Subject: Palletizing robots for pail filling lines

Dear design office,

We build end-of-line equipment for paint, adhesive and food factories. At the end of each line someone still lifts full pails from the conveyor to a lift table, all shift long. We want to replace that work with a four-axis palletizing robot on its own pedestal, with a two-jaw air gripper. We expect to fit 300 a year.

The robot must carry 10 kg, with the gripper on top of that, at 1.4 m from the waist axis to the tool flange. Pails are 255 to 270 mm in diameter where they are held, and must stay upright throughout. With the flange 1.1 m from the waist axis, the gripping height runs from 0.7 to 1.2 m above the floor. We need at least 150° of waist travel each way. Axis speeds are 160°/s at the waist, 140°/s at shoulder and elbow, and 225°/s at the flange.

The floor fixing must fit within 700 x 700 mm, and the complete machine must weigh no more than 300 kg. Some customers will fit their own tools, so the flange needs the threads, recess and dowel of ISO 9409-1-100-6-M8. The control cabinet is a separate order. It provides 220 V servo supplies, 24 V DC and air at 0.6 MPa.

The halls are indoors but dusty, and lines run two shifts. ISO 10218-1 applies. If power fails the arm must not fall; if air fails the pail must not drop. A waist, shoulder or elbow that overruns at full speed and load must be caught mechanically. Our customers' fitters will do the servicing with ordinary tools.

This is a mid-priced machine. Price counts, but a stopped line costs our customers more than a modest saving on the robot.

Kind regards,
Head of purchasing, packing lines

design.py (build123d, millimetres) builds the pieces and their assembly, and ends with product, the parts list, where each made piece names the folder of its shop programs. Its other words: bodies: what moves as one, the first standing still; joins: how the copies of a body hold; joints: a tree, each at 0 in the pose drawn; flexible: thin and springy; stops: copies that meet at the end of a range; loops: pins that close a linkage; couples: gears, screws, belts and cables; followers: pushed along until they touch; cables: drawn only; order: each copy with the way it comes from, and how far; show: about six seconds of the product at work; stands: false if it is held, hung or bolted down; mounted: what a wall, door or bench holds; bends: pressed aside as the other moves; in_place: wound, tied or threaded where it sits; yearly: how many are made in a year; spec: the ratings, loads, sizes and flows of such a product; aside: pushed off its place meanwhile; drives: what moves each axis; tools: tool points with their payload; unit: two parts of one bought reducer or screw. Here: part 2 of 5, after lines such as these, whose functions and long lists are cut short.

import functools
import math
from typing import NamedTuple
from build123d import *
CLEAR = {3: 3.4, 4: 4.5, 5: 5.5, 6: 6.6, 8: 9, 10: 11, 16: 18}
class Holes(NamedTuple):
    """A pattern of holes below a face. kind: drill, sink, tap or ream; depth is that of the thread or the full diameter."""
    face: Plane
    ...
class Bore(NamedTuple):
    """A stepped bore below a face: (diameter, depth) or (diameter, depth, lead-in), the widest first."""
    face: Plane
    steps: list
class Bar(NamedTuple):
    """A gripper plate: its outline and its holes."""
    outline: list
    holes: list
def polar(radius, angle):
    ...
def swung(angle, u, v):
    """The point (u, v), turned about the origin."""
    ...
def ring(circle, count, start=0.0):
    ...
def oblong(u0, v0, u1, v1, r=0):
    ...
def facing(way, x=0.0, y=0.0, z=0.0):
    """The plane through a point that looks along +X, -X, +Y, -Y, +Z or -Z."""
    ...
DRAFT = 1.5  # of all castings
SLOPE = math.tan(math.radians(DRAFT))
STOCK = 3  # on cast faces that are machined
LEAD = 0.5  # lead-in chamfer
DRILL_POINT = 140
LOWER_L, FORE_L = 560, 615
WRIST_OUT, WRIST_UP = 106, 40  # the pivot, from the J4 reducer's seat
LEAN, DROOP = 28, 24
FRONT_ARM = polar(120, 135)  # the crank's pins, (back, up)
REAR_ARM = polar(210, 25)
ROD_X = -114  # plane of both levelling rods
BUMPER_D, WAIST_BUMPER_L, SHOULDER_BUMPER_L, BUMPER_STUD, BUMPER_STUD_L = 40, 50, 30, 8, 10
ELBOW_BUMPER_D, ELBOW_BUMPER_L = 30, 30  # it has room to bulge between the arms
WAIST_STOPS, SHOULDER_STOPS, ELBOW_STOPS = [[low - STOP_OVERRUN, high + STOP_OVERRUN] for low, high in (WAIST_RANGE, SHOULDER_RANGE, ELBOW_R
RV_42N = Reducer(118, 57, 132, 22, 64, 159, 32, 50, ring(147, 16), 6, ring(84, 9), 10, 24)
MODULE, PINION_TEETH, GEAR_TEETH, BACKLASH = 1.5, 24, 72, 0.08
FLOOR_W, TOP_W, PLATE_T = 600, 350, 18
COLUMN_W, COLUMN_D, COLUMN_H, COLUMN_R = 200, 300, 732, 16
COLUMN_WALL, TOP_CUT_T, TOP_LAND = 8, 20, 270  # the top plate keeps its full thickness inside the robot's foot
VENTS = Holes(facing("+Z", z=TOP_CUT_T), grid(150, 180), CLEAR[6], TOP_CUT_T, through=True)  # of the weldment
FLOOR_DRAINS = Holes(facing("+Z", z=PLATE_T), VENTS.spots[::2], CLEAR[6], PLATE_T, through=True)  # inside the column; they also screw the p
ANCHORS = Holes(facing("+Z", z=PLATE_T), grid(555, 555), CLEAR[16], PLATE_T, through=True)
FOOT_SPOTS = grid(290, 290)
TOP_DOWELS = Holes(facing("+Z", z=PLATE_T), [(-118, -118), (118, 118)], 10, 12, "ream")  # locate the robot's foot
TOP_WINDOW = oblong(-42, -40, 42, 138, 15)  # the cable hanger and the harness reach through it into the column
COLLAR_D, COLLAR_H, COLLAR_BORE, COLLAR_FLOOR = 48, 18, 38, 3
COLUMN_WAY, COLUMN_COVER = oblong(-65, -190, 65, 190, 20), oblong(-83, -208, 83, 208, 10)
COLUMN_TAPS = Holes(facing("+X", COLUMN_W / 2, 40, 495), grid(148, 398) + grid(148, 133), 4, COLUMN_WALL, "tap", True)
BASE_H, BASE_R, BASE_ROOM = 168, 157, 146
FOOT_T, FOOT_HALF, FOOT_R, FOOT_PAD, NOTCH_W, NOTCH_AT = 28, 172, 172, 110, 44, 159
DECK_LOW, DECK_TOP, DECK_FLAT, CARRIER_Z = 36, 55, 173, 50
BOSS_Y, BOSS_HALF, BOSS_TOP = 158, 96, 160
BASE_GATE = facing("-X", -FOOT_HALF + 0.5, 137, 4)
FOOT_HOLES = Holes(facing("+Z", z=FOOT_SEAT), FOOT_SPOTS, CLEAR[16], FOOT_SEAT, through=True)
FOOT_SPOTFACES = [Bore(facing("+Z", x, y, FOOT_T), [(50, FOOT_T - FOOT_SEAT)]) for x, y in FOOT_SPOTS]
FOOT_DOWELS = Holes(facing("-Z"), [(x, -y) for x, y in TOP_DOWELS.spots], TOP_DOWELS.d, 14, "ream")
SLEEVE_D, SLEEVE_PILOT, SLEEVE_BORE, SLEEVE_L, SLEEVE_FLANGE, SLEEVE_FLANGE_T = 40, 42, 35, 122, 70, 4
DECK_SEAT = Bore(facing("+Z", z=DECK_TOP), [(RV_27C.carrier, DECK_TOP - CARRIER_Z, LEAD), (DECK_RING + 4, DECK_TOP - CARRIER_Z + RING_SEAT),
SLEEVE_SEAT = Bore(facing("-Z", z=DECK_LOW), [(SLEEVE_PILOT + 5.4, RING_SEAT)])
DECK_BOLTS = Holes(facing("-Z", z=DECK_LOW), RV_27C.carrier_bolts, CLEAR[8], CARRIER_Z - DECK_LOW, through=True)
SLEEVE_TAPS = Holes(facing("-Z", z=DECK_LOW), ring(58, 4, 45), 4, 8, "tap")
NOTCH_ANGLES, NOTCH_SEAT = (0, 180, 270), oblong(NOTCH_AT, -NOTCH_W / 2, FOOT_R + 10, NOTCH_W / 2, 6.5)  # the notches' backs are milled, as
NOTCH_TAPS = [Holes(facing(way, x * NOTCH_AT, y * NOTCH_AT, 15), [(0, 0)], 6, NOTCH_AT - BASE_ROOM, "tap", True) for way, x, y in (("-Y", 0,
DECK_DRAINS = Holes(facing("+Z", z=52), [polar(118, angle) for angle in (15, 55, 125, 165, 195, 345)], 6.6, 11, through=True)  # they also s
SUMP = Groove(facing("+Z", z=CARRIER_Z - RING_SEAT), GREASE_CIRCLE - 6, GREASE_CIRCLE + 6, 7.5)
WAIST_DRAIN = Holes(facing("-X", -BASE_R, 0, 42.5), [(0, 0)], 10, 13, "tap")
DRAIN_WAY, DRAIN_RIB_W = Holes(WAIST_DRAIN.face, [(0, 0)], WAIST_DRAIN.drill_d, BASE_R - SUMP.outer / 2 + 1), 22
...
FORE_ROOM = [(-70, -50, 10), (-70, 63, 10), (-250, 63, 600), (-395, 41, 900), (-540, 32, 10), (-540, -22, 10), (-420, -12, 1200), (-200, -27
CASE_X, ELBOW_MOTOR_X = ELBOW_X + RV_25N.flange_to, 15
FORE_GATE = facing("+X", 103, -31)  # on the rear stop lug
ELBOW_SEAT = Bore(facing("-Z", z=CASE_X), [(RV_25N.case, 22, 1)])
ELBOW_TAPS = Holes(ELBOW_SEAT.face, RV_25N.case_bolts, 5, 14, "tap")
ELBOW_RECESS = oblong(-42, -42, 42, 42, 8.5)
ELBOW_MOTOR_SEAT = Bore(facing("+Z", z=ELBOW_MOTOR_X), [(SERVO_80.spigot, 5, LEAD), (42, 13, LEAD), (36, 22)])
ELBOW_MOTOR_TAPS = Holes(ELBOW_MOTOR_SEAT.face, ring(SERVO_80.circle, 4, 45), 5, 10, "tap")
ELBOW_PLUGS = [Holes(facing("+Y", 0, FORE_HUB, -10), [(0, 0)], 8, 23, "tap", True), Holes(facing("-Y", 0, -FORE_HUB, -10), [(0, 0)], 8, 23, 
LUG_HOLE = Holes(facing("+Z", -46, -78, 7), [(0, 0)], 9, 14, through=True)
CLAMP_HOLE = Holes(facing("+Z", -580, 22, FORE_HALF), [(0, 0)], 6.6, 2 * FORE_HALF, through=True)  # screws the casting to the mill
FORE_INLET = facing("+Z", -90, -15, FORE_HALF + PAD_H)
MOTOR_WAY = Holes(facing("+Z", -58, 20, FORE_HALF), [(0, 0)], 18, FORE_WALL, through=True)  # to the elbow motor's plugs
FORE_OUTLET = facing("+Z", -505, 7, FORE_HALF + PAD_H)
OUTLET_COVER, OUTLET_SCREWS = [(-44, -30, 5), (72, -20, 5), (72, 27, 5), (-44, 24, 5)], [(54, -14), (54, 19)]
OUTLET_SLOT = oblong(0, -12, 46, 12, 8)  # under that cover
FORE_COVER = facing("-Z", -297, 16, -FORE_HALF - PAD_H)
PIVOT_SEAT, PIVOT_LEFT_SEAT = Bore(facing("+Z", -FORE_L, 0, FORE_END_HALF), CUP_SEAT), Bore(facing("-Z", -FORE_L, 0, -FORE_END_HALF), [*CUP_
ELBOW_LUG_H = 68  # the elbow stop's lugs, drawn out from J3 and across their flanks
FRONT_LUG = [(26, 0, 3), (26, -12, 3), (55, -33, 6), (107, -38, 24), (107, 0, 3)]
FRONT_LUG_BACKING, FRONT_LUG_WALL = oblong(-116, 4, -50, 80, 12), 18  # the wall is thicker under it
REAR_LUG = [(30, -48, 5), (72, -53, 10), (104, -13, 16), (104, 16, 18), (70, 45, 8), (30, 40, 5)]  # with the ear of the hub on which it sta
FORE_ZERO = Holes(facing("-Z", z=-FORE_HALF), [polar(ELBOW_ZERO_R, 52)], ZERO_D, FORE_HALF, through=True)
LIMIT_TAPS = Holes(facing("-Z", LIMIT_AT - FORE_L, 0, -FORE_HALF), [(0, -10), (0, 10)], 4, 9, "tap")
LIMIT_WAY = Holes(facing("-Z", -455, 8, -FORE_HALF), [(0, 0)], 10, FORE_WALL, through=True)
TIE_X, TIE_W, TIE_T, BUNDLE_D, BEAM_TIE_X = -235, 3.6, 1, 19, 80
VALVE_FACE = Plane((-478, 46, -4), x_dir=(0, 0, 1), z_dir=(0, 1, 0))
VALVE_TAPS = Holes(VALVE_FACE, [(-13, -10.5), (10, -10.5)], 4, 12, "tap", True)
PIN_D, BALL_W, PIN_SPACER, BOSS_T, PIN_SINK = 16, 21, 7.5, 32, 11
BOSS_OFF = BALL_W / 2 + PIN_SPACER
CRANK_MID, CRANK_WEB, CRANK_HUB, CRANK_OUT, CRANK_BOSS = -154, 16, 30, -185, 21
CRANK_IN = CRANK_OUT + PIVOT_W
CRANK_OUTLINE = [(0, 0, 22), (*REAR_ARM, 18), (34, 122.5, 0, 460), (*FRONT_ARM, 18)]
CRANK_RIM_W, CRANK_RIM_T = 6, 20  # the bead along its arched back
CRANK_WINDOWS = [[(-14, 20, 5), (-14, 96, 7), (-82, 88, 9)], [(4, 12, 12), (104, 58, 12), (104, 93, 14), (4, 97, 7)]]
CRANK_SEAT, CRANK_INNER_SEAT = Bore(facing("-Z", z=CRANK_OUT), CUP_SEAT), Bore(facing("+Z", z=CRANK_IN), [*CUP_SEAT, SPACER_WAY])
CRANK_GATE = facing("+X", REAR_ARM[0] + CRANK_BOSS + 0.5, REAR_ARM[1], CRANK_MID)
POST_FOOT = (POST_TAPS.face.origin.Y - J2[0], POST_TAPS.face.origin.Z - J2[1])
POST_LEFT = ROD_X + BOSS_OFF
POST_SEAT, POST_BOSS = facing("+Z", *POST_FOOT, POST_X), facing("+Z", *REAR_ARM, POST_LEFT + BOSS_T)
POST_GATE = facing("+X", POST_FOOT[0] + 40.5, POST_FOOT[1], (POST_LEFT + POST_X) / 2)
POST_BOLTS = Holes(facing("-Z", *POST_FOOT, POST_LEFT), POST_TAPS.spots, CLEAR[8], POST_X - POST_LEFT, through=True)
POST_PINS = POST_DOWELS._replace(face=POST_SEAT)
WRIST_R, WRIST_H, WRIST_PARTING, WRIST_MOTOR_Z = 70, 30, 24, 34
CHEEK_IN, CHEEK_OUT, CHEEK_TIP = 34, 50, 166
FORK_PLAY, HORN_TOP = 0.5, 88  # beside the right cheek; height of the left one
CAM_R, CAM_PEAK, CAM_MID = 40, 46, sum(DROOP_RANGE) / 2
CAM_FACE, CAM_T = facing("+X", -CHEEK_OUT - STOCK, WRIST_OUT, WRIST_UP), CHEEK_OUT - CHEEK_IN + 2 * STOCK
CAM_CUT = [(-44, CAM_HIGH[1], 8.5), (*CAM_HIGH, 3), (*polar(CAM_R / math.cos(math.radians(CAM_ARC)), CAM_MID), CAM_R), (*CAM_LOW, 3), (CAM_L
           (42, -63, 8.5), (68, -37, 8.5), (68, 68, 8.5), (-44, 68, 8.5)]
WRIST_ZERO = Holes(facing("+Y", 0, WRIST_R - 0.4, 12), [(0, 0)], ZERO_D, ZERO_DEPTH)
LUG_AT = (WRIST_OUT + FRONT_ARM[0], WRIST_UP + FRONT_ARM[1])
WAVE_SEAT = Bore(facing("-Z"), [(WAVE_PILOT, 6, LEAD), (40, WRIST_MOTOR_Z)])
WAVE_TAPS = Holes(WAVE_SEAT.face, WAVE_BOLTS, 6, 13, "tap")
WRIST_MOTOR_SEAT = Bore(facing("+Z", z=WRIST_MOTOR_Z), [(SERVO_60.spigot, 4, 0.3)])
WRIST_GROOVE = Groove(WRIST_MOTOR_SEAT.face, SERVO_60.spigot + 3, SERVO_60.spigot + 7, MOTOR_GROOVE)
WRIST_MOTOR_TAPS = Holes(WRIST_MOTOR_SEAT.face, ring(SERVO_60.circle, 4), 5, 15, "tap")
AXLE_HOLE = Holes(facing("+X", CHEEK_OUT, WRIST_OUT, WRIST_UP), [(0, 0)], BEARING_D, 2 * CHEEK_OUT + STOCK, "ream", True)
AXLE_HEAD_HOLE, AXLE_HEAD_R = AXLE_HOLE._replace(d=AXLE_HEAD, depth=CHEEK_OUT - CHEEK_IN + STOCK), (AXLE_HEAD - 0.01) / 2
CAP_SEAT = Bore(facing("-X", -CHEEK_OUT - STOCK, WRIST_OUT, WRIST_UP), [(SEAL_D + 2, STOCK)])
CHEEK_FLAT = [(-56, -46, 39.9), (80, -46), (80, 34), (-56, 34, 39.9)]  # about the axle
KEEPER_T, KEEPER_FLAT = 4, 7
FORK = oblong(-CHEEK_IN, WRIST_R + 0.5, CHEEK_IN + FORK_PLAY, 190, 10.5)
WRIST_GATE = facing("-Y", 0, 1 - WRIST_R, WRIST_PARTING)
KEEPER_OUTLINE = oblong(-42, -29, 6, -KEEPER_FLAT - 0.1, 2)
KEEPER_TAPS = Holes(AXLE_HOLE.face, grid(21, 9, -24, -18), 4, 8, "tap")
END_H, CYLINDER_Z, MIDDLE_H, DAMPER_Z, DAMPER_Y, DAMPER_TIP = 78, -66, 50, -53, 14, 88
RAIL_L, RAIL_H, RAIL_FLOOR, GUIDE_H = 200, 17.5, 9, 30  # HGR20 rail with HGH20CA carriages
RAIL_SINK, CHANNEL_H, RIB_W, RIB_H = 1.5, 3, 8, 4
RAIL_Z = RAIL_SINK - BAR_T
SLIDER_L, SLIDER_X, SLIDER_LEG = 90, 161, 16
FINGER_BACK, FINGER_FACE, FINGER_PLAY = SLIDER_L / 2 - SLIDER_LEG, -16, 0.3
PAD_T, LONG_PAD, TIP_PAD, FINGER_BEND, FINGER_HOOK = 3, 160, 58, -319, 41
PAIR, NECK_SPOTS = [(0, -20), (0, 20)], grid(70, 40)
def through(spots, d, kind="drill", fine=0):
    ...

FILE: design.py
SLIDER_ROD_TAP = Holes(facing("+X", SLIDER_L / 2, 0, RAIL_Z - GUIDE_H + CHANNEL_H - CYLINDER_Z), [(0, 0)], 10, SLIDER_LEG, "tap", True, 1.25)
HOOK_TIP = Vector(0, FINGER_BEND) + Vector(polar(72, -90 - FINGER_HOOK))
FINGER = Bar([(FINGER_BACK, 30), (FINGER_FACE, 30, 1), (FINGER_FACE, -58, 20), (0, -146, 20), (0, FINGER_BEND, 9), (HOOK_TIP.X, HOOK_TIP.Y, 3), (-16, -385, 3), (FINGER_BACK, -333, 10)], [through(PAIR, CLEAR[8])])


# ---------------------------------------------------------------- features

def sketch(corners, plane=Plane.XY):
    """A polygon through (u, v) or (u, v, corner radius)."""
    points = [c[:2] for c in corners]
    if sum(a[0] * b[1] - a[1] * b[0] for a, b in zip(points, points[1:] + points[:1])) < 0:
        points.reverse()
    with BuildSketch(plane) as outline:
        Polygon(*points, align=None)
        for u, v, radius in (c for c in corners if len(c) > 2 and c[2]):
            fillet(outline.vertices().sort_by_distance((u, v, 0))[0], radius)
    return outline.sketch


def wrapped(knuckles, plane=Plane.XY):
    """The outline of a band laid anticlockwise round hubs (u, v, radius) and through bends (u, v, 0, blend radius)."""
    lines = []
    for (u0, v0, r0, *_), (u1, v1, r1, *_) in zip(knuckles, knuckles[1:] + knuckles[:1]):
        out = Vector(polar(1, math.degrees(math.atan2(v1 - v0, u1 - u0) - math.acos((r0 - r1) / math.hypot(u1 - u0, v1 - v0)))))
        lines.append((Vector(u0, v0) + out * r0, Vector(u1, v1) + out * r1))
    with BuildSketch(plane) as outline:
        with BuildLine():
            for (a, b), (c, _) in zip(lines, lines[1:] + lines[:1]):
                Line(a, b)
                if b != c:
                    TangentArc(b, c, tangent=b - a)
        make_face()
        for u, v, _, blend in (k for k in knuckles if len(k) > 3):
            fillet(outline.vertices().sort_by_distance((u, v, 0))[0], blend)
    return outline.sketch


def disc(d, plane=Plane.XY, spots=((0, 0),)):
    with BuildSketch(plane) as outline:
        with Locations(*spots):
            Circle(d / 2)
    return outline.sketch


def slot(length, width, plane=Plane.XY):
    with BuildSketch(plane) as outline:
        SlotOverall(length, width)
    return outline.sketch


def curved_slot(radius, angle, width, plane):
    """A slot about the plane's origin, this angle each way from its x axis."""
    with BuildSketch(plane) as outline:
        SlotArc(Edge.make_circle(radius, start_angle=-angle, end_angle=angle), width)
    return outline.sketch


def hexagon(flats):
    return ring(flats / math.cos(math.radians(30)), 6)


def prism(corners, low, high, plane=Plane.XY, mode=Mode.ADD):
    return extrude(sketch(corners, plane.offset(low)), high - low, dir=plane.z_dir, mode=mode)


def rounds(d, low, high, plane=Plane.XY, spots=((0, 0),), mode=Mode.ADD):
    return extrude(disc(d, plane.offset(low), spots), high - low, dir=plane.z_dir, mode=mode)


def turned(profile, plane=Plane.XY, mode=Mode.ADD):
    """Revolves (radius, height) or (radius, height, corner radius) about the plane's normal."""
    section = Plane(plane.origin, x_dir=plane.x_dir, z_dir=-plane.y_dir)
    return revolve(sketch(profile, section), Axis(plane.origin, plane.z_dir), mode=mode)


def tube_profile(bore, d, length, edge=0.3):
    r0, r1 = bore / 2, d / 2
    return [(r0, edge), (r0 + edge, 0), (r1 - edge, 0), (r1, edge), (r1, length - edge), (r1 - edge, length), (r0 + edge, length), (r0, length - edge)]


def drill(*patterns):
    for holes in patterns:
        r, core, deep = holes.d / 2, holes.drill_d / 2, holes.drill_depth
        mouth = [(r + holes.lead + 0.5, 0.5), (r, -holes.lead)] if holes.lead else [(r, 0.5)]
        profile = [(0, 0.5), *mouth, (r, -holes.full_depth)]
        if core < r:
            profile += [(core, -holes.full_depth), (core, -deep)]
        profile.append((0, -deep - (holes.kind != "sink") * core / math.tan(math.radians(DRILL_POINT / 2))))
        cutter = turned(profile, mode=Mode.PRIVATE)
        add([cutter.moved(seat) for seat in holes.seats()], mode=Mode.SUBTRACT)


def bore(*bores):
    for face, steps in bores:
        profile, top = [(0, 0)], 0
        for d, depth, *lead in steps:
            profile += [(d / 2 + lead[0], -top), (d / 2, -top - lead[0])] if lead else [(d / 2, -top)]
            profile.append((d / 2, -depth))
            top = depth
        turned(profile + [(0, -top)], face, Mode.SUBTRACT)


def groove(face, inner, outer, depth):
    turned(oblong(inner / 2, -depth, outer / 2, 0), face, Mode.SUBTRACT)


def skim(face, size):
    """Takes the stock off a face, within a diameter or an outline."""
    if isinstance(size, list):
        prism(size, 0, 4 * STOCK, face, Mode.SUBTRACT)
    else:
        rounds(size, 0, 4 * STOCK, face, mode=Mode.SUBTRACT)


def drafted(outline, up, down=0, radius=0):
    """A cast body from its outline at the parting: it narrows both ways, and its far edges are rounded."""
    parting = Plane(outline.faces()[0])
    halves = []
    for plane, height in ((parting, up), (Plane(parting.origin, z_dir=-parting.z_dir), down)):
        if height:
            with BuildPart() as half:
                extrude(outline, height, dir=plane.z_dir)
                draft([f for f in half.faces() if abs(f.normal_at().dot(plane.z_dir)) < 0.5], plane, DRAFT)
                if radius:
                    fillet(half.faces().sort_by(Axis(plane.origin, plane.z_dir))[-1].edges(), radius)
            halves.append(half.part)
    with BuildPart() as body:
        add(halves)
    return body.part


def pocket(face, d, depth):
    """A round cast pocket that leaves stock for a bore of this size."""
    r = d / 2 - STOCK
    turned([(0, 2 * STOCK), (r, 2 * STOCK), (r - (depth + STOCK) * 2 * SLOPE, STOCK - depth, 3), (0, STOCK - depth)], face, Mode.SUBTRACT)


def gland_pad(face):
    half = GLAND_W / 2 + 1
    add(drafted(sketch(oblong(-half, -half, half, half, 6), face.offset(-PAD_H - 2)), PAD_H + 2 + STOCK))


def cover_pad(face):
    add(drafted(slot(COVER_L + 2, COVER_W + 2, face.offset(-PAD_H - 2)), PAD_H + 2 + STOCK))


def gate_pad(face):
    """The flat on the parting at which the runner is milled off."""
    add(drafted(sketch(oblong(-8, -10, 1, 10), Plane(face.origin, x_dir=face.z_dir, z_dir=(0, 0, 1))), 7, 7))


def pad_taps(face, spots, wall):
    return Holes(face, spots, 4, wall + PAD_H + 4, "tap", True)


def pin_holes(face):
    """A rod pin's seat from the far side of its boss: the sink for the end screw, and the reamed hole."""
    return Bore(face, [(26, PIN_SINK)]), Holes(face.offset(-PIN_SINK), [(0, 0)], PIN_D, BOSS_T - PIN_SINK, "ream", True)


def gear_outline(teeth, plane, module=MODULE):
    """Involute teeth, 20 degrees, one of them on +x."""
    pitch = module * teeth / 2
    base, root, tip = pitch * math.cos(math.radians(20)), pitch - 1.25 * module, pitch + module

    def half(r):
        rolled = [math.tan(a) - a for a in (math.radians(20), math.acos(min(base / r, 1)))]
        return math.degrees((math.pi * module / 2 - BACKLASH) / (2 * pitch) + rolled[0] - rolled[1])

    start = max(base, root)
    radii = [start + (tip - start) * (k / 4) ** 1.5 for k in range(5)]
    with BuildSketch(plane) as outline:
        with BuildLine():
            for middle in (360 * k / teeth for k in range(teeth)):
                for side in (-1, 1):
                    Spline(*[polar(r, middle + side * half(r)) for r in radii])
                    if root < base:
                        Line(polar(root, middle + side * half(base)), polar(base, middle + side * half(base)))
                ThreePointArc(polar(tip, middle - half(tip)), polar(tip, middle), polar(tip, middle + half(tip)))
                ThreePointArc(polar(root, middle + half(start)), polar(root, middle + 180 / teeth), polar(root, middle + 360 / teeth - half(start)))
        make_face()
    return outline.sketch


# ---------------------------------------------------------------- castings

@functools.cache
def base_body():
    """The base's outside as cast."""
    bottom = Plane.XY.offset(-STOCK)
    with BuildSketch(bottom) as foot:
        Circle(FOOT_R)
        for angle in (0, 90, 180, 270):
            add(sketch([(FOOT_PAD, FOOT_PAD), (FOOT_HALF, FOOT_PAD, 3), (FOOT_HALF, FOOT_HALF - 9), (FOOT_HALF - 9, FOOT_HALF), (FOOT_PAD, FOOT_HALF, 3)]).rotate(Axis.Z, angle))
        fillet([v for v in foot.vertices() if abs(math.hypot(v.X, v.Y) - FOOT_R) < 0.01 and min(abs(v.X), abs(v.Y)) > 1], 5)
        for angle in NOTCH_ANGLES:
            add(sketch(oblong(NOTCH_AT + STOCK, -NOTCH_W / 2, FOOT_R + 10, NOTCH_W / 2, 3)).rotate(Axis.Z, angle), mode=Mode.SUBTRACT)
    with BuildPart() as body:
        add(drafted(foot.sketch, FOOT_T + STOCK))
        turned([(0, 0), (BASE_R, 0), (BASE_R, FOOT_T - 1), (BASE_R - 3, BASE_H + STOCK), (0, BASE_H + STOCK)])
        add(drafted(sketch(oblong(-BOSS_HALF, 60, BOSS_HALF, BOSS_Y + 12), bottom), BOSS_TOP + STOCK, radius=3).split(BOX_FACE, Keep.BOTTOM))
    return body.part


@functools.cache
def base_room():
    """The base's core: the rooms over and under the deck, and the cable way between them."""
    with BuildPart() as room:
        turned([(0, DECK_LOW - STOCK), (62, DECK_LOW - STOCK), (74, 41, 6), (BASE_ROOM, 41, 8), (BASE_ROOM, -STOCK), (BASE_ROOM - 3, -35), (0, -35)])
        turned([(0, CARRIER_Z + STOCK), (60, CARRIER_Z + STOCK), (62, DECK_TOP + STOCK), (72, DECK_TOP + STOCK), (74, 52, 3), (BASE_ROOM, 52, 8), (BASE_ROOM, BASE_H + STOCK), (BASE_ROOM - 3, BASE_H + 30), (0, BASE_H + 30)])
        deck, half = TRACK.offset((DECK_LOW - DECK_TOP) / 2), (DECK_TOP - DECK_LOW) / 2 + STOCK
        pad = [(*polar(r, side * TRACK_PAD_ANGLE), 6) for r, side in ((BLOCK_IN - 4, -1), (FOOT_R, -1), (FOOT_R, 1), (BLOCK_IN - 4, 1))]
        add(drafted(sketch(pad, deck), half, half), mode=Mode.SUBTRACT)  # the stop block's track
        for side in (-1, 1):
            flank = WAIST_BUMPER_L / 2 - (BUMPER_Z + half - STOCK) * SLOPE
            abutment = oblong(TRACK_R - BUMPER_D / 2, side * flank, BASE_ROOM + 4, side * (flank + ABUTMENT_L), 4)
            add(drafted(sketch(abutment, deck.rotated((0, 0, side * BUMPER_ANGLE))), half - STOCK + BLOCK_H + 1, radius=2), mode=Mode.SUBTRACT)
        add(drafted(sketch(oblong(-BASE_R, -DRAIN_RIB_W / 2, -50, DRAIN_RIB_W / 2), Plane(deck.origin)), 0, half, 3), mode=Mode.SUBTRACT)
        for seat in HANGER_TAPS.seats()[:2]:
            add(drafted(disc(20, Plane(seat.position).offset(half - STOCK)), 0, half), mode=Mode.SUBTRACT)
        prism(DECK_WINDOW, 30, 60)
        prism(BOX_WINDOW, -28, 0, BOX_FACE)
    return room.part


def make_base():
    with BuildPart() as base:
        add(base_body())
        add(base_room(), mode=Mode.SUBTRACT)
        skim(facing("-Z"), 3 * FOOT_HALF)
        skim(facing("+Z", z=BASE_H), 2 * FOOT_R)
        skim(DECK_BOLTS.face, DECK_FLAT)
        skim(DECK_SEAT.face, 160)
        skim(BASE_GATE, oblong(-40, -7.5, 40, 7.5))
        for angle in NOTCH_ANGLES:
            prism(NOTCH_SEAT, 0, FOOT_T, Plane.XY.rotated((0, 0, angle)), Mode.SUBTRACT)
        for face in (TRACK, TRACK_UNDER):
            extrude(curved_slot(*TRACK_FLAT, face), 2 * STOCK, dir=face.z_dir, mode=Mode.SUBTRACT)
        extrude(curved_slot(*TRACK_SLOT, TRACK), DECK_TOP - DECK_LOW, dir=TRACK_UNDER.z_dir, mode=Mode.SUBTRACT)
        bore(DECK_SEAT, SLEEVE_SEAT, *FOOT_SPOTFACES)
        groove(*SUMP)
        drill(FOOT_HOLES, FOOT_DOWELS, DECK_DRAINS, DECK_BOLTS, SLEEVE_TAPS, HANGER_TAPS, DRAIN_WAY, WAIST_DRAIN, BASE_ZERO, BOX_TAPS, EARTH_TAP, *NOTCH_TAPS)
    return base.part


@functools.cache
def gear_case_body():
    """Carries the waist motor, and joins the turret to the reducer's case."""
    under, over, top = JOINT_Z - JOINT_T - STOCK, JOINT_Z + STOCK, WELL_Z + STOCK
    with BuildPart() as body:
        turned([(24, top), (JOINT_PILOT / 2 + 2.5, top), (JOINT_PILOT / 2 + STOCK, over, 3), (CASE_GATE.origin.X, over), (JOINT_R + 2, under), (JOINT_LAND / 2 + 5, under), (JOINT_LAND / 2 + 1, under + 5, 3), (103, under + 5, 6),
                (101, POT_Z - STOCK), (72, POT_Z - STOCK), (71, POT_Z + 17, 3), (56, POT_Z + 17), (55, POT_Z + 42, 3), (25, POT_Z + 42)])
        tall = TURRET_Z + JOINT_Z - DOG_Z
        half = DOG_W / 2 + (TURRET_Z + JOINT_Z - DECK_TOP - BLOCK_H - NOSE_H) * SLOPE
        add(drafted(sketch(oblong(-half, 94, half, DOG_R, 3), Plane.XY.offset(JOINT_Z)), 0, tall))  # the waist stop's dog
        fillet(body.edges(Select.NEW), 2.5)
    return body.part


def make_gear_case():
    with BuildPart() as case:
        add(gear_case_body())
        skim(WAIST_SEAT.face, 220)
        skim(WAIST_FILLER.face, 2 * SKIRT_R)
        turned([*CASE_PROFILE, (SKIRT_R, CASE_PROFILE[-1][1]), (SKIRT_R, WELL_Z)], mode=Mode.SUBTRACT)
        turned(oblong(JOINT_LAND / 2, JOINT_Z - JOINT_T - 2 * STOCK, SKIRT_R, JOINT_Z - JOINT_T), mode=Mode.SUBTRACT)
        bore(WAIST_SEAT, WELL_SEAT, Bore(WAIST_FILLER.face, [(WAIST_SEAL_D, WAIST_SEAL_SUNK, LEAD)]))
        groove(*WELL_GROOVE)
        drill(WAIST_TAPS, WELL_TAPS, JOINT_BOLTS, JOINT_PIN, WAIST_FILLER, BUSH_TAPS, TURRET_CLIP_TAP, BRACKET_TAPS)
    return case.part


def hood_side(drop=0.0, low=0):
    """The stepped roof of the turret's rear hood, seen from the right, lowered by drop."""
    shift = drop * math.tan(math.radians(22.5))
    return [(-40, low), (HOOD_BACK + 5, low), (HOOD_BACK + 5, HOOD_LOW - drop), (HOOD_STEP + HOOD_SLANT - shift, HOOD_LOW - drop, HOOD_HOLLOW), (HOOD_STEP - shift, HOOD_TOP - drop, HOOD_KNEE), (-40, HOOD_TOP - drop)]


@functools.cache
def turret_body():
    """The turret's outside as cast: drum, tower with its front rib, shoulder barrel, rear hood and cable duct."""
    with BuildPart() as tower:
        prism([(-252, 58), (76, 58), (72, 197), (-100, 244), (-190, 227), (-248, 227)], -60, 80, Plane.YZ)
        prism([(-47, 58), (62, 58), (27, 250), (-12, 250), (-43, 186)], -100, 300, Plane.XZ, Mode.INTERSECT)
        fillet(tower.edges(), 4)
        add(drafted(sketch(oblong(-90, -2, 28, 110, 6), facing("-Z", y=108, z=260)), 210), mode=Mode.SUBTRACT)
        add(drafted(sketch([(-36, 68, 3), (50, 68, 3), (22, 218, 3), (-2, 218, 3), (-33, 183, 3)], Plane.XZ.offset(255)), 0, 55, 2.5), mode=Mode.SUBTRACT)
    with BuildPart() as hood:
        add(drafted(sketch([(HOOD_LEFT, -17, 8), (30, -17), (30, 48), (HOOD_RIGHT, 48, 9), (HOOD_RIGHT, HOOD_BACK, 20), (HOOD_LEFT, HOOD_BACK, 20)]), HOOD_TOP + 5))
        land = [(HOOD_STEP - 2, HOOD_TOP), (HOOD_STEP - 2 - STOCK, HOOD_TOP + STOCK), (-40, HOOD_TOP + STOCK)]
        prism(hood_side(low=-5)[:-1] + land, -100, 100, Plane.YZ, Mode.INTERSECT)
    with BuildPart() as duct:
        add(drafted(sketch(oblong(DUCT_END - 2, DUCT_Y - DUCT_W / 2, -30, DUCT_Y + DUCT_W / 2), Plane.XY.offset(36)), DUCT_TOP - 36))
        prism([(-158, 36), (DUCT_END - 8, 96), (DUCT_END - 8, 36)], -20, 120, Plane.XZ, Mode.SUBTRACT)
        fillet(duct.edges(), 3)
    with BuildPart() as lugs:  # the shoulder's stops
        for (side, angle), root in zip(SHOULDER_LUGS.items(), SHOULDER_LUG_ROOTS):
            outline = [(*swung(angle, u, side * v), *r) for u, v, *r in [(70, 0), (SHOULDER_LUG_R, 0, 3), (SHOULDER_LUG_R, 18, 10), (92, root, 20), (52, root)]]
            prism(outline, 0, SHOULDER_LUG_L, facing("+X", SHOULDER_LUG_LEFT, *J2))
        fillet(lugs.faces().filter_by(Axis.X).edges(), 2)
    with BuildPart() as body:
        turned([(0, JOINT_Z - STOCK), (JOINT_R, JOINT_Z - STOCK), (JOINT_R + 0.7, 0), (SKIRT_R, 0), (SKIRT_R - 0.4, 14, 3), (DRUM_R, 20, 6), (DRUM_R - 2, DRUM_H, 18), (0, DRUM_H)])
        for part, blend in ((tower.part, 10), (hood.part, 4), (duct.part, 4)):
            add(part)
            fillet(body.edges(Select.NEW).filter_by(lambda e: e.center().Z > 1), blend)
        turned([(0, BARREL_LEFT - STOCK), (66, BARREL_LEFT - STOCK), (BARREL_R - 4, -52, 14), (BARREL_R, MOTOR_X + STOCK), (0, MOTOR_X + STOCK)], facing("+X", 0, *J2))
        add(lugs.part)
        add(drafted(sketch(oblong(140, -35, STOP_PAD_X + STOCK, 35, 3)), 27, radius=2))
        add(drafted(sketch(oblong(-11, -166, 11, -140, 3)), 62))
        prism(oblong(-38, -26, 38, 40, 8), -8, STOCK, POST_TAPS.face)  # the post's pad
    return body.part


@functools.cache
def turret_room():
    """The turret's main core with its prints: drum, hood, tower and duct."""
    wall, mouth = TURRET_WALL, JOINT_PILOT / 2 - STOCK
    with BuildPart() as hood:
        left, right, back = HATCH[0][0] - 0.5, HOOD_RIGHT - wall - 4, HOOD_BACK - wall - 3
        prism([(left, -4, 6), (30, -4, 6), (30, 62), (right, 62, 6), (right, back, 10), (left, back, 10)], wall + 2, HOOD_TOP)
        prism(TOWER_ROOM, -HOOD_STEP, 4, Plane.XZ)  # keeps the tower's cheek as thin as its other walls
        prism(hood_side(ROOF_T), -100, 100, Plane.YZ, Mode.INTERSECT)
    with BuildSketch(LID_SEAT) as hatch:
        add(sketch(HATCH))
        offset(amount=-STOCK)
    with BuildPart() as room:
        turned([(0, JOINT_Z - 40), (mouth - 3, JOINT_Z - 40), (mouth, JOINT_Z - STOCK), (mouth, wall), (DRUM_R - wall, wall, 5), (DRUM_R - wall - 2, DRUM_H - wall, 10), (0, DRUM_H - wall)])
        add(hood.part)
        add(drafted(hatch.sketch, 30, 2 * ROOF_T))
        prism(TOWER_ROOM, 11, 189, Plane.XZ)
        prism([(-20, 48), (-155, 48, 5), (DUCT_END + wall, 93, 5), (DUCT_END + wall, DUCT_TOP - ROOF_T, 3), (-20, DUCT_TOP - ROOF_T)], -DUCT_Y - 31, -DUCT_Y + 31, Plane.XZ)
        turned([(0, -14), (20, -14), (20, 0), (18, 30), (0, 30)], DUCT_MOUTH)
    return room.part


def barrel_rooms():
    """The shoulder barrel's cored pockets."""
    with BuildPart() as room:
        turned([(0, BARREL_LEFT - 8), (56, BARREL_LEFT - 8), (55, CARRIER_X - STOCK, 3), (17, CARRIER_X - STOCK), (17, WEB_X + STOCK), (49, WEB_X + STOCK, 3), (50, MOTOR_X + 12), (0, MOTOR_X + 12)], facing("+X", 0, *J2))
    return room.part

def make_turret():
    with BuildPart() as turret:
        add(turret_body())
        add([turret_room(), barrel_rooms()], mode=Mode.SUBTRACT)
        skim(JOINT_SEAT.face, 2 * SKIRT_R)
        skim(SHOULDER_SEAT.face, 160)
        skim(SHOULDER_MOTOR_SEAT.face, SHOULDER_FLAT)
        skim(STOP_PAD_TAPS.face, 90)
        skim(POST_TAPS.face, POST_FLAT)
        for land in LID_LANDS:
            prism(land, 0, LID_WALL_H, LID_SEAT, Mode.SUBTRACT)
        prism(HATCH, -ROOF_T - 1, 0, LID_SEAT, Mode.SUBTRACT)
        bore(JOINT_SEAT, SHOULDER_SEAT, SHOULDER_MOTOR_SEAT)
        drill(JOINT_TAPS, JOINT_DOWEL, SHOULDER_BOLTS, SHOULDER_MOTOR_TAPS, STOP_PAD_TAPS, HOOD_SIDE_TAPS, POST_TAPS, POST_DOWELS, *LID_TAPS, LID_WAY, DUCT_TAPS, TURRET_ZERO, BARREL_ZERO,
              *SHOULDER_LUG_TAPS, *HOOD_DRAINS)
    return turret.part


def core_print(face, cover=False):
    """The opening behind a gland or a cover, run on into the sand to carry the core."""
    root = face.offset(-PAD_H - ARM_WALL - 2)
    add(drafted(slot(COVER_L - 36, COVER_W - 18, root) if cover else disc(GLAND_WAY + 1, root), 40))


def shoulder_ear():
    """Its flanks lie flat on the turret's buffers at the two ends of the range."""
    flank = SHOULDER_BUMPER_L - (SHOULDER_STOP_X - LOWER_PARTING) * SLOPE
    parting = Plane.XY.offset(LOWER_PARTING)
    with BuildSketch(parting) as outline:
        add(sketch([swung(angle - 90 + LEAN - stop, u, -side * flank) for (side, angle), stop in zip(SHOULDER_LUGS.items(), SHOULDER_STOPS) for u in (EAR_OUT + 20, EAR_IN - 20)[::side]]))
        Circle(EAR_OUT, mode=Mode.INTERSECT)
        Circle(EAR_IN, mode=Mode.SUBTRACT)
        fillet(outline.vertices(), 7)
    with BuildPart() as ear:
        add(drafted(sketch(EAR_WEB, parting), ARM_FACE.origin.Z - LOWER_PARTING, 2.5, 2))
        add(drafted(outline.sketch, EAR_TOP - LOWER_PARTING, radius=1.5))
        fillet(ear.edges(Select.NEW).group_by(Axis.Z)[-1], 5)
    return ear.part


def elbow_dog():
    """Its front flank meets one of the elbow's buffers, and its rear flank carries the other."""
    root, (front, rear) = TOP_SEAT.face.offset(-3), ELBOW_MEETS
    spread = (ELBOW_STOP_X - root.origin.Z) * SLOPE
    outline = [(*swung(front, u, -spread), 3) for u in ELBOW_DOG_FRONT] + [(*ELBOW_DOG_CREST, 30)] + [(*swung(rear, u, spread - ELBOW_BUMPER_L), 3) for u in ELBOW_DOG_REAR]
    return drafted(sketch(outline, root), ELBOW_DOG_TOP + STOCK - root.origin.Z)


@functools.cache
def lower_arm_body():
    with BuildPart() as body:
        add(drafted(wrapped(LOWER_OUTLINE, Plane.XY.offset(LOWER_PARTING)), LOWER_RIGHT - 1 - LOWER_PARTING, LOWER_PARTING - LOWER_LEFT))
        prism([(-100, HUB_LEFT), (62, HUB_LEFT, 60), (100, LOWER_LEFT, 30), (120, LOWER_LEFT), (120, LOWER_LEFT - 5), (-100, LOWER_LEFT - 5)], -100, 100, Plane.XZ, Mode.SUBTRACT)
        rim = [e for f in body.faces() if abs(f.normal_at().Z) < 0.1 for e in f.edges() if e.bounding_box().max.Z < HUB_LEFT + 1]
        fillet(rim, 6)
        fillet(body.faces().sort_by(Axis.Z)[-1].edges(), 2)
        add(drafted(disc(2 * LOWER_HUB - 6, HUB_SEAT.face.offset(-3)), 3 + STOCK))
        add(drafted(disc(2 * LOWER_TOP - 6, TOP_SEAT.face.offset(-3)), 3 + STOCK))
        add(elbow_dog())
        fillet(body.edges(Select.NEW), STOP_BLEND)
        add(shoulder_ear())
        gland_pad(LOWER_INLET)
        gland_pad(LOWER_OUTLET)
        cover_pad(LOWER_COVER)
        gate_pad(LOWER_GATE)
        pocket(HUB_SEAT.face, *HUB_SEAT.steps[0])
        pocket(HUB_SEAT.face, RV_42N.case, LOWER_RIGHT - LOWER_PARTING + STOCK)
        pocket(TOP_SEAT.face, *TOP_SEAT.steps[0][:2])
        pocket(STUB_SEAT.face, *STUB_SEAT.steps[0][:2])
    return body.part


@functools.cache
def lower_arm_room():
    with BuildPart() as room:
        add(drafted(sketch(LOWER_ROOM, Plane.XY.offset(LOWER_PARTING)), LOWER_RIGHT - ARM_WALL - LOWER_PARTING, LOWER_PARTING - LOWER_LEFT - ARM_WALL, 4))
        core_print(LOWER_INLET)
        core_print(LOWER_OUTLET)
        core_print(LOWER_COVER, cover=True)
    return room.part


def make_lower_arm():
    with BuildPart() as arm:
        add(lower_arm_body())
        add(lower_arm_room(), mode=Mode.SUBTRACT)
        skim(HUB_SEAT.face, 2 * LOWER_HUB)
        skim(TOP_SEAT.face, 2 * LOWER_TOP)
        skim(TOP_ZERO.face, 2 * (ELBOW_STOP_R + ELBOW_BUMPER_D))
        skim(LOWER_GATE, 40)
        for face, spots in ((LOWER_INLET, GLAND_SCREWS), (LOWER_OUTLET, GLAND_SCREWS), (LOWER_COVER, COVER_SCREWS)):
            skim(face, COVER_L + 4)
            drill(pad_taps(face, spots, ARM_WALL))
        bore(HUB_SEAT, TOP_SEAT, STUB_SEAT)
        drill(HUB_TAPS, HUB_PLUGS, TOP_BOLTS, ELBOW_DOG_TAP, HUB_ZERO, TOP_ZERO, INDEX_TAPS)
    return arm.part


def rear_lug():
    """It meets the elbow's rear buffer; the dog passes over the ear before it."""
    parting = Plane.XY.rotated((0, 0, ELBOW_LUGS[1]))
    track = oblong(0, -80, 130, (ELBOW_LUG_H + ELBOW_STOP_X) * SLOPE, 10)
    with BuildPart() as lug:
        add(drafted(sketch(REAR_LUG, parting), 0, ELBOW_LUG_H, 2))
        add(drafted(sketch(track, parting.offset(-ELBOW_LUG_H)), ELBOW_LUG_H - FORE_HALF, radius=STOP_BLEND), mode=Mode.SUBTRACT)
    return lug.part


@functools.cache
def forearm_body():
    front_seat = Plane(Rot(0, 0, ELBOW_LUGS[0]) * Pos(0, -ELBOW_BUMPER_L - ELBOW_STOP_X * SLOPE))
    with BuildPart() as body:
        add(drafted(wrapped(FORE_OUTLINE), FORE_HALF, FORE_HALF, 3))
        add(drafted(sketch(FRONT_LUG, front_seat), 0, ELBOW_LUG_H, 1))
        fillet(body.edges(Select.NEW), STOP_BLEND)
        add(rear_lug())
        turned([(0, CASE_X + 2), (FORE_HUB + 7, CASE_X + 2, STOP_BLEND), (FORE_HUB + 8, -ELBOW_LUG_H), (0, -ELBOW_LUG_H)], mode=Mode.SUBTRACT)  # room for the reducer's flange
        add(drafted(disc(2 * FORE_HUB - 1, ELBOW_SEAT.face.offset(-26)), 26 + STOCK))
        add(drafted(disc(2 * FORE_END - 9, facing("+Z", -FORE_L)), FORE_END_HALF + STOCK, FORE_END_HALF + STOCK))
        add(drafted(sketch([(-70, -45), (-62, -93, 4), (-30, -93, 4), (-22, -45)]), 7, 7, 2))  # lug
        add(drafted(sketch(oblong(-500, 30, -456, 60)), 24, 24).split(VALVE_FACE, Keep.BOTTOM))
        for x in (TIE_X + 7, TIE_X + 23):
            add(drafted(sketch(oblong(x - 4, 60, x + 4, 72, 2)), 26, 26))  # raised ribs
        gland_pad(FORE_INLET)
        add(drafted(sketch(OUTLET_COVER, FORE_OUTLET.offset(-PAD_H - 2)), PAD_H + 2 + STOCK))
        cover_pad(FORE_COVER)
        gate_pad(FORE_GATE)
        pocket(ELBOW_SEAT.face, 104, 37)
        add(drafted(sketch(oblong(-39, -39, 39, 39, 8), facing("-Z", z=FORE_HALF + 1)), FORE_HALF + 1 - ELBOW_MOTOR_X - STOCK, radius=3), mode=Mode.SUBTRACT)
    return body.part


@functools.cache
def forearm_room():
    with BuildPart() as room:
        add(drafted(sketch(FORE_ROOM), FORE_HALF - FORE_WALL, FORE_HALF - FORE_WALL, 4))
        add(drafted(sketch(FRONT_LUG_BACKING, Plane.XY.offset(-FORE_HALF)), FRONT_LUG_WALL, radius=6), mode=Mode.SUBTRACT)
        fillet(room.edges(Select.NEW), 3)
        prism(oblong(-24, -14, 11, 14, 10), 1 - FORE_HALF, -FORE_WALL, MOTOR_WAY.face)
        core_print(FORE_INLET)
        core_print(FORE_OUTLET)
        add(drafted(sketch(OUTLET_SLOT, FORE_OUTLET.offset(-PAD_H - ARM_WALL - 2)), 40))
        core_print(FORE_COVER, cover=True)
    return room.part


def make_forearm():
    with BuildPart() as arm:
        add(forearm_body())
        add(forearm_room(), mode=Mode.SUBTRACT)
        skim(ELBOW_SEAT.face, 2 * FORE_HUB + 4)
        skim(PIVOT_SEAT.face, 2 * FORE_END)
        skim(PIVOT_LEFT_SEAT.face, 2 * FORE_END)
        skim(FORE_GATE, 40)
        for face, spots in ((FORE_INLET, GLAND_SCREWS), (FORE_OUTLET, GLAND_SCREWS + OUTLET_SCREWS), (FORE_COVER, COVER_SCREWS)):
            skim(face, 160)
            drill(pad_taps(face, spots, FORE_WALL))
        prism(ELBOW_RECESS, ELBOW_MOTOR_X, FORE_HALF + 1, mode=Mode.SUBTRACT)
        bore(ELBOW_SEAT, ELBOW_MOTOR_SEAT, PIVOT_SEAT, PIVOT_LEFT_SEAT)
        drill(ELBOW_TAPS, ELBOW_MOTOR_TAPS, *ELBOW_PLUGS, LUG_HOLE, CLAMP_HOLE, VALVE_TAPS, MOTOR_WAY, LIMIT_TAPS, LIMIT_WAY, FORE_ZERO, FRONT_LUG_TAP)
    return arm.part


@functools.cache
def crank_body():
    inner = ROD_X - BOSS_OFF
    with BuildSketch(Plane.XY.offset(CRANK_MID)) as web:
        add(wrapped(CRANK_OUTLINE))
        for window in CRANK_WINDOWS:
            add(sketch(window), mode=Mode.SUBTRACT)
    with BuildSketch(Plane.XY.offset(CRANK_MID)) as rim:
        add(wrapped(CRANK_OUTLINE).moved(Pos(0, 1)))
        add(wrapped(CRANK_OUTLINE).moved(Pos(0, 1 - CRANK_RIM_W)), mode=Mode.SUBTRACT)
        add(sketch(oblong(*FRONT_ARM, REAR_ARM[0], 2 * REAR_ARM[1])), mode=Mode.INTERSECT)
    with BuildPart() as body:
        add(drafted(web.sketch, CRANK_WEB / 2, CRANK_WEB / 2, 3))
        add(drafted(disc(2 * CRANK_HUB, facing("+Z", z=CRANK_MID)), CRANK_IN + STOCK - CRANK_MID, CRANK_MID - CRANK_OUT + STOCK))
        fillet(body.edges(Select.NEW), 3)
        for pin in (FRONT_ARM, REAR_ARM):
            add(drafted(disc(2 * CRANK_BOSS, facing("+Z", *pin, CRANK_MID)), inner + STOCK - CRANK_MID, CRANK_MID - inner + BOSS_T + STOCK))
            fillet(body.edges(Select.NEW), 3)
        add(drafted(rim.sketch, CRANK_RIM_T / 2, CRANK_RIM_T / 2, 1.5))
        gate_pad(CRANK_GATE)
    return body.part


def make_crank():
    with BuildPart() as crank:
        add(crank_body())
        skim(CRANK_SEAT.face, 70)
        skim(facing("+Z", z=CRANK_IN), 70)
        skim(CRANK_GATE, 40)
        bore(CRANK_SEAT, CRANK_INNER_SEAT)
        for pin in (FRONT_ARM, REAR_ARM):
            sink, hole = pin_holes(facing("-Z", *pin, ROD_X - BOSS_OFF - BOSS_T))
            skim(facing("+Z", *pin, ROD_X - BOSS_OFF), 50)
            skim(sink.face, 50)
            bore(sink)
            drill(hole)
    return crank.part


@functools.cache
def post_body():
    """The rear rod's anchor."""
    (u, v), mid = POST_FOOT, POST_GATE.origin.Z
    parting = Plane.XY.offset(mid)
    with BuildPart() as body:
        add(drafted(wrapped([(u - 28, v + 10, 10), (u + 28, v + 10, 10), (*REAR_ARM, 18)], parting), 6.5, 6.5, 3))
        add(drafted(sketch(oblong(u - 40, v - 27, u + 40, v + 27, 8), parting), POST_X + STOCK - mid, mid - POST_LEFT + STOCK))
        fillet(body.edges(Select.NEW), 2.5)
        add(drafted(disc(2 * CRANK_BOSS, facing("+Z", *REAR_ARM, mid)), POST_LEFT + BOSS_T + STOCK - mid, mid - POST_LEFT + STOCK))
        fillet(body.edges(Select.NEW), 2.5)
        gate_pad(POST_GATE)
    return body.part


def make_post():
    sink, hole = pin_holes(POST_BOSS)
    with BuildPart() as post:
        add(post_body())
        skim(POST_BOLTS.face, 700)
        skim(POST_SEAT, 110)
        skim(sink.face, 50)
        skim(POST_GATE, 40)
        bore(sink)
        drill(hole, POST_BOLTS, POST_PINS)
    return post.part


def cheek(edge):
    """A cheek of the wrist, on the right; its edge runs from under the pivot round the rear to the disc's top."""
    mid, inner, outer = WRIST_PARTING, CHEEK_IN - STOCK, CHEEK_OUT + STOCK
    lean = (HORN_TOP - mid) * SLOPE
    with BuildPart() as plate:
        prism([(30, 9), *edge, (30, WRIST_H - 1)], 0, 60, Plane.YZ)
        prism([(inner + 0.6, 0), (outer - 0.6, 0), (outer, mid), (outer - lean, HORN_TOP), (inner + lean, HORN_TOP), (inner, mid)], -200, 0, Plane.XZ, Mode.INTERSECT)
    return plate.part


@functools.cache
def wrist_body():
    """The wrist as cast: reducer disc, motor pad, two cheeks and the levelling lug."""
    mid, (lug_y, lug_z) = WRIST_PARTING, LUG_AT
    right_cheek = cheek([(140, 9, 6), (CHEEK_TIP, mid), (CHEEK_TIP + mid - 68, 68, 24), (88, 68, 24), (48, WRIST_H - 1)])
    back = WRIST_OUT + CAM_R + STOCK + 1
    left_cheek = cheek([(back - 3, 9, 3), (back, mid), (back - 1, 58, 30), (back - 33, HORN_TOP, 6), (74, HORN_TOP, 3)]).mirror(Plane.YZ)  # a deep gusset, since it takes the rod's pull
    left, right = POST_LEFT + 1, POST_LEFT + BOSS_T - 1
    with BuildPart() as lug:
        extrude(wrapped([(lug_y - 12, mid, 8), (lug_y + 26, mid, 8), (lug_y, lug_z, 24)], Plane.YZ.offset(-120)), 80)
        prism([(lug_y - 20, mid), (lug_y - 17, 3), (lug_y + 26, 3), (lug_y + 34, mid)], -120, -40, Plane.YZ)
        prism([(-72, 3), (-44, 3), (-44, WRIST_H - 1), (-60, WRIST_H - 1, 8), (right, 80, 200), (right, 170), (left, 170), (left, 66, 90)], -100, 100, Plane.XZ, Mode.INTERSECT)
        rounds(43, left - 1 - STOCK, right + 1 + STOCK, Plane.YZ, [LUG_AT])
    with BuildPart() as body:
        turned([(0, -STOCK), (WRIST_R - 0.7, -STOCK), (WRIST_R, mid), (WRIST_R - 0.2, WRIST_H, 5), (0, WRIST_H)])
        add(drafted(disc(84, Plane.XY.offset(WRIST_H - 1)), WRIST_MOTOR_Z + STOCK - WRIST_H + 1))
        fillet(body.edges(Select.NEW), 3)
        add([right_cheek, left_cheek, lug.part])
    return body.part


def make_wrist():
    sink, hole = pin_holes(facing("+X", POST_LEFT + BOSS_T, *LUG_AT))
    with BuildPart() as wrist:
        add(wrist_body())
        skim(WAVE_SEAT.face, 2 * WRIST_R + 4)
        skim(WRIST_MOTOR_SEAT.face, 90)
        skim(AXLE_HOLE.face, CHEEK_FLAT)
        skim(sink.face, 54)
        skim(facing("-X", POST_LEFT, *LUG_AT), 54)
        skim(WRIST_GATE, oblong(-30, -7.5, 30, 30))
        prism(FORK, 0, HORN_TOP, mode=Mode.SUBTRACT)
        prism(CAM_CUT, 0, CAM_T, CAM_FACE, Mode.SUBTRACT)
        bore(WAVE_SEAT, WRIST_MOTOR_SEAT, CAP_SEAT, sink)
        groove(*WRIST_GROOVE)
        drill(WAVE_TAPS, WRIST_MOTOR_TAPS, AXLE_HOLE, AXLE_HEAD_HOLE, KEEPER_TAPS, WRIST_ZERO, hole)
    return wrist.part


# ---------------------------------------------------------------- pedestal and sheet pieces

def plate_blank(width, bolts):
    with BuildSketch() as blank:
        RectangleRounded(width, width, 3)
        with Locations(*bolts):
            Circle(CLEAR[16] / 2, mode=Mode.SUBTRACT)
    return blank.sketch


def make_floor_plate():
    with BuildPart() as plate:
        extrude(plate_blank(FLOOR_W, ANCHORS.spots), PLATE_T)
        drill(FLOOR_DRAINS)
    return plate.part


def make_column():
    with BuildPart() as column:
        with BuildSketch():
            RectangleRounded(COLUMN_W, COLUMN_D, COLUMN_R)
            RectangleRounded(COLUMN_W - 2 * COLUMN_WALL, COLUMN_D - 2 * COLUMN_WALL, COLUMN_R - COLUMN_WALL, mode=Mode.SUBTRACT)
        extrude(amount=COLUMN_H)
        prism(COLUMN_WAY, -COLUMN_WALL, 0, COLUMN_TAPS.face, Mode.SUBTRACT)
        drill(COLUMN_TAPS)
    return column.part


def make_column_cover(t=SHEET):
    """Closes the opening through which the waist harness is changed."""
    with BuildPart() as cover:
        prism(COLUMN_COVER, 0, t)
        rounds(CLEAR[4], 0, t, spots=COLUMN_TAPS.spots, mode=Mode.SUBTRACT)
    return cover.part


def make_column_gasket():
    with BuildPart() as gasket:
        add(make_column_cover(GASKET_FREE))
        prism(COLUMN_WAY, 0, GASKET_FREE, mode=Mode.SUBTRACT)
    return gasket.part


def make_top_plate():
    """Faced flat and dowelled after welding."""
    with BuildPart() as plate:
        extrude(plate_blank(TOP_W, FOOT_SPOTS), PLATE_T)
        rounds(TOP_LAND, PLATE_T, TOP_CUT_T)
        prism(TOP_WINDOW, 0, TOP_CUT_T, mode=Mode.SUBTRACT)
        drill(VENTS, TOP_DOWELS)
    return plate.part


def make_foot_collar():
    with BuildPart() as collar:
        turned(tube_profile(CLEAR[16], COLLAR_D, COLLAR_H, LEAD))
        bore(Bore(facing("+Z", z=COLLAR_H), [(COLLAR_BORE, COLLAR_H - COLLAR_FLOOR, LEAD)]))
    return collar.part


def channel(half, lip, t=SHEET):
    """The section of a sheet bent to a U, with its back on v = 0."""
    return [(-half, lip), (-half, 0, BEND_R + t), (half, 0, BEND_R + t), (half, lip), (half - t, lip), (half - t, t, BEND_R), (t - half, t, BEND_R), (t - half, lip)]


def make_box_flange():
    half, high = BOX_W / 2 - SHEET, BOX_H / 2 - SHEET
    with BuildPart() as flange:
        prism(channel(half, BOX_LIP + 2), -high, high)
        prism(BOX_WINDOW, -SHEET, 0, Plane.XZ, Mode.SUBTRACT)
        rounds(CLEAR[5], -SHEET, 0, Plane.XZ, BOX_TAPS.spots + EARTH_TAP.spots, Mode.SUBTRACT)
        rounds(CLINCH_D, -half, half, Plane.YZ, BOX_SIDE_SCREWS, Mode.SUBTRACT)
    return flange.part


def panel_cutouts(plane):
    """Openings in the box's rear panel."""
    with BuildSketch(plane) as cutouts:
        with Locations(*SOCKETS_AT):
            RectangleRounded(*SOCKET_CUT, 3)
        with Locations(*BOX_REAR_SCREWS):
            Circle(CLEAR[4] / 2)
        Circle(AIR_INLET_D / 2 + 0.25)
    return cutouts.sketch


def socket_screw_spots():
    return [(x + v, z + u) for x, z in SOCKETS_AT for u, v in SOCKET_SCREWS]


def make_box_shell():
    rear = facing("+Y", y=BOX_L - SHEET)
    with BuildPart() as shell:
        prism([(u, BOX_L - v, *r) for u, v, *r in channel(BOX_W / 2, BOX_L - 1)], -BOX_H / 2, BOX_RIM)
        extrude(panel_cutouts(rear), SHEET, mode=Mode.SUBTRACT)
        rounds(CLINCH_D, 0, SHEET, rear, socket_screw_spots(), Mode.SUBTRACT)
        rounds(CLEAR[4], -BOX_W, BOX_W, Plane.YZ, BOX_SIDE_SCREWS + BOX_LID_SCREWS, Mode.SUBTRACT)
    return shell.part


def make_box_floor():
    """A tray, lips up; the reliefs at its corners are filled with sealant, and a plug drains the box."""
    half, back = BOX_W / 2 - SHEET, BOX_L - SHEET
    screw_z = BOX_H / 2 + BOX_LID_SCREWS[0][1]
    with BuildPart() as floor:
        prism(oblong(-half, 0.5, half, LIP_FROM - LIP_RELIEF), 0, SHEET)
        prism(oblong(LIP_NOTCH - half, 0.5, half - LIP_NOTCH, back - LIP_NOTCH), 0, SHEET)
        prism(channel(half, BOX_LIP), LIP_NOTCH - back, -LIP_FROM, Plane.XZ)
        prism([(back - LIP_NOTCH, 0), (back, 0, BEND_R + SHEET), (back, BOX_LIP), (back - SHEET, BOX_LIP), (back - SHEET, SHEET, BEND_R), (back - LIP_NOTCH, SHEET)], LIP_NOTCH - half, half - LIP_NOTCH, Plane.YZ)
        rounds(CLINCH_D, -half, half, Plane.YZ, [(BOX_LID_SCREWS[0][0], screw_z)], Mode.SUBTRACT)
        rounds(CLINCH_D, -back, SHEET - back, Plane.XZ, [(x, screw_z) for x, _ in BOX_REAR_SCREWS], Mode.SUBTRACT)
        rounds(CLINCH_D, 0, SHEET, spots=[HARNESS_SCREW], mode=Mode.SUBTRACT)
        rounds(BOX_DRAIN_D + 0.5, 0, SHEET, spots=[BOX_DRAIN_AT], mode=Mode.SUBTRACT)
        rounds(STANDOFF_D, 0, SHEET, facing("+Z", *BOARD_AT), BOARD_HOLES, Mode.SUBTRACT)
    return floor.part

def make_box_bridge():
    """Spans the box under its lid, lips down, and takes the lid's screws."""
    half = BOX_W / 2 - SHEET
    with BuildPart() as bridge:
        prism(channel(half, BOX_LIP), -BRIDGE_Y - BRIDGE_L / 2, BRIDGE_L / 2 - BRIDGE_Y, Plane.XZ)
        rounds(CLINCH_D, -half, half, Plane.YZ, [(BRIDGE_Y, BOX_RIM - BOX_LID_SCREWS[1][1])], Mode.SUBTRACT)
        rounds(CLINCH_D, 0, SHEET, spots=BOX_TOP_SCREWS, mode=Mode.SUBTRACT)
    return bridge.part


def make_box_lid(t=SHEET):
    """Laps over the box's rim all round."""
    half, corner = BOX_W / 2, BEND_R + SHEET
    with BuildPart() as lid:
        prism([(-half, 0), (half, 0), (half, BOX_L, corner), (-half, BOX_L, corner)], 0, t)
        rounds(CLEAR[4], 0, t, spots=BOX_TOP_SCREWS, mode=Mode.SUBTRACT)
    return lid.part


def make_box_gasket():
    """A frame with a bar under each pair of screws."""
    half, bars = BOX_W / 2 - BOX_SEAL_W, [BOX_SEAL_W / 2, BOX_TOP_SCREWS[0][1], BOX_TOP_SCREWS[2][1], BOX_L - BOX_SEAL_W / 2]
    with BuildPart() as gasket:
        add(make_box_lid(GASKET_FREE))
        for front, rear in zip(bars, bars[1:]):
            prism(oblong(-half, front + BOX_SEAL_W / 2, half, rear - BOX_SEAL_W / 2, 4), 0, GASKET_FREE, mode=Mode.SUBTRACT)
    return gasket.part


def make_battery_board():
    """Keeps the four encoders' turn counters alive."""
    with BuildPart() as board:
        prism(oblong(-BOARD_W / 2, -BOARD_L / 2, BOARD_W / 2, BOARD_L / 2), 0, BOARD_T)
        rounds(3.2, 0, BOARD_T, spots=BOARD_HOLES, mode=Mode.SUBTRACT)
        rounds(CELL_PEG_D, 0, BOARD_T, facing("+Z", CELL_X), CELL_PEGS, Mode.SUBTRACT)
    return board.part


def hood_layer(lift, t):
    """The section of a sheet that lies this far above the hood's stepped roof."""
    def side(up):
        shift = up * math.tan(math.radians(22.5))
        return [(-20, HOOD_TOP + up), (HOOD_STEP + shift, HOOD_TOP + up, HOOD_KNEE + up), (HOOD_STEP + HOOD_SLANT + shift, HOOD_LOW + up, HOOD_HOLLOW - up), (HOOD_BACK, HOOD_LOW + up)]
    return side(lift) + side(lift + t)[::-1]


def hood_sheet(lift, t, way):
    prism(hood_layer(lift, t), -100, 100, Plane.YZ)
    prism(LID_OUTLINE, 100, 200, mode=Mode.INTERSECT)
    rounds(CLEAR[4], 100, 200, spots=LID_TAPS[0].spots + LID_TAPS[1].spots, mode=Mode.SUBTRACT)
    rounds(way, 100, 200, spots=LID_WAY.spots, mode=Mode.SUBTRACT)


def make_turret_lid():
    with BuildPart() as lid:
        hood_sheet(GASKET_T, SHEET, GROMMET_D)
    return lid.part


def make_lid_gasket():
    with BuildPart() as gasket:
        hood_sheet(0, GASKET_FREE, GROMMET_D + 7)
    return gasket.part


def make_duct_plate():
    with BuildPart() as plate:
        prism(oblong(-33, -37, 33, 37, 8), 0, DUCT_PLATE_T)
        rounds(CLEAR[4], 0, DUCT_PLATE_T, spots=DUCT_TAPS.spots, mode=Mode.SUBTRACT)
        rounds(DUCT_GROMMET_D, 0, DUCT_PLATE_T, mode=Mode.SUBTRACT)
    return plate.part


def make_arm_cover(t=SHEET):
    """Closes the opening through which the harness is pulled."""
    with BuildPart() as cover:
        extrude(slot(COVER_L, COVER_W), t)
        rounds(CLEAR[4], 0, t, spots=COVER_SCREWS, mode=Mode.SUBTRACT)
    return cover.part


def make_cover_gasket():
    with BuildPart() as gasket:
        add(make_arm_cover(GASKET_FREE))
        extrude(slot(COVER_L - 36, COVER_W - 18), GASKET_FREE, mode=Mode.SUBTRACT)
    return gasket.part


def make_outlet_cover():
    with BuildPart() as cover:
        prism(OUTLET_COVER, 0, SHEET)
        rounds(CLEAR[4], 0, SHEET, spots=GLAND_SCREWS + OUTLET_SCREWS, mode=Mode.SUBTRACT)
        rounds(GLAND_WAY, 0, SHEET, mode=Mode.SUBTRACT)
    return cover.part


def make_index_block():
    """Shows the lower arm's place against the barrel."""
    with BuildPart() as block:
        prism(INDEX_OUTLINE, 0, INDEX_T)
        drill(INDEX_HOLES)
    return block.part


def make_dust_ring():
    """Greased felt that closes the gap under the turret's skirt."""
    bore_d, d, t = DUST_RING
    with BuildPart() as felt:
        rounds(d, 0, t)
        rounds(bore_d, 0, t, mode=Mode.SUBTRACT)
    return felt.part


def make_keeper():
    with BuildPart() as keeper:
        prism(KEEPER_OUTLINE, 0, KEEPER_T)
        rounds(CLEAR[4], 0, KEEPER_T, spots=KEEPER_TAPS.spots, mode=Mode.SUBTRACT)
    return keeper.part


def hanger_outline(end):
    """The hanger's foot with its tongue, run on to the rear as far as this."""
    side = [(HANGER_TONGUE / 2, SLEEVE_D / 2), (HANGER_TONGUE / 2, HANGER_FOOT, 3), (HANGER_W / 2, HANGER_FOOT, 3), (HANGER_W / 2, end, 3)]
    with BuildSketch() as outline:
        add(sketch(side + [(-u, *rest) for u, *rest in side[::-1]]))
        Circle(SLEEVE_FLANGE / 2 + STRAP_PLAY, mode=Mode.SUBTRACT)
    return outline.sketch


def make_cable_hanger():
    """The harness runs down its back, turns under it, and is clipped to its tab on the waist's axis."""
    t, outer, end = STRAP_T, STRAP_R + STRAP_T, HANGER_STEP - HANGER_TAB
    with BuildPart() as hanger:
        prism([(0, DECK_LOW), (HANGER_BACK, DECK_LOW, outer), (HANGER_BACK, HANGER_STEP - t, outer), (CLIP_OFF + t, HANGER_STEP - t, STRAP_R), (CLIP_OFF + t, end), (CLIP_OFF, end),
               (CLIP_OFF, HANGER_STEP, outer), (HANGER_BACK - t, HANGER_STEP, STRAP_R), (HANGER_BACK - t, DECK_LOW - t, STRAP_R), (0, DECK_LOW - t)], -HANGER_W / 2, HANGER_W / 2, Plane.YZ)
        fillet(hanger.edges().filter_by(Axis.Y).group_by(Axis.Z)[0], 3)
        with BuildSketch(Plane.XY.offset(DECK_LOW - t)):
            add(sketch(oblong(-HANGER_W, 0, HANGER_W, HANGER_BACK)))
            add(hanger_outline(HANGER_BACK + t), mode=Mode.SUBTRACT)
        extrude(amount=t, mode=Mode.SUBTRACT)
        rounds(CLEAR[4], 0, t, HANGER_TAPS.face, HANGER_TAPS.spots, Mode.SUBTRACT)
        drill(DECK_CLIP_TAPS, LOWER_CLIP_TAP)
    return hanger.part


def bracket_foot():
    """As far as its bend."""
    root, heel = BUSH_FLANGE / 2 + STRAP_PLAY, CLIP_OFF - STRAP_R
    with BuildSketch() as outline:
        add(sketch([(BUSH_D / 2, BRACKET_TOE), (BRACKET_END, BRACKET_TOE, 3), (BRACKET_END, heel), (root, heel), (root, 0), (BUSH_D / 2, 0)]))
        Circle(root, mode=Mode.SUBTRACT)
        fillet(outline.vertices().sort_by(Axis.X)[0], 1)
    return outline.sketch
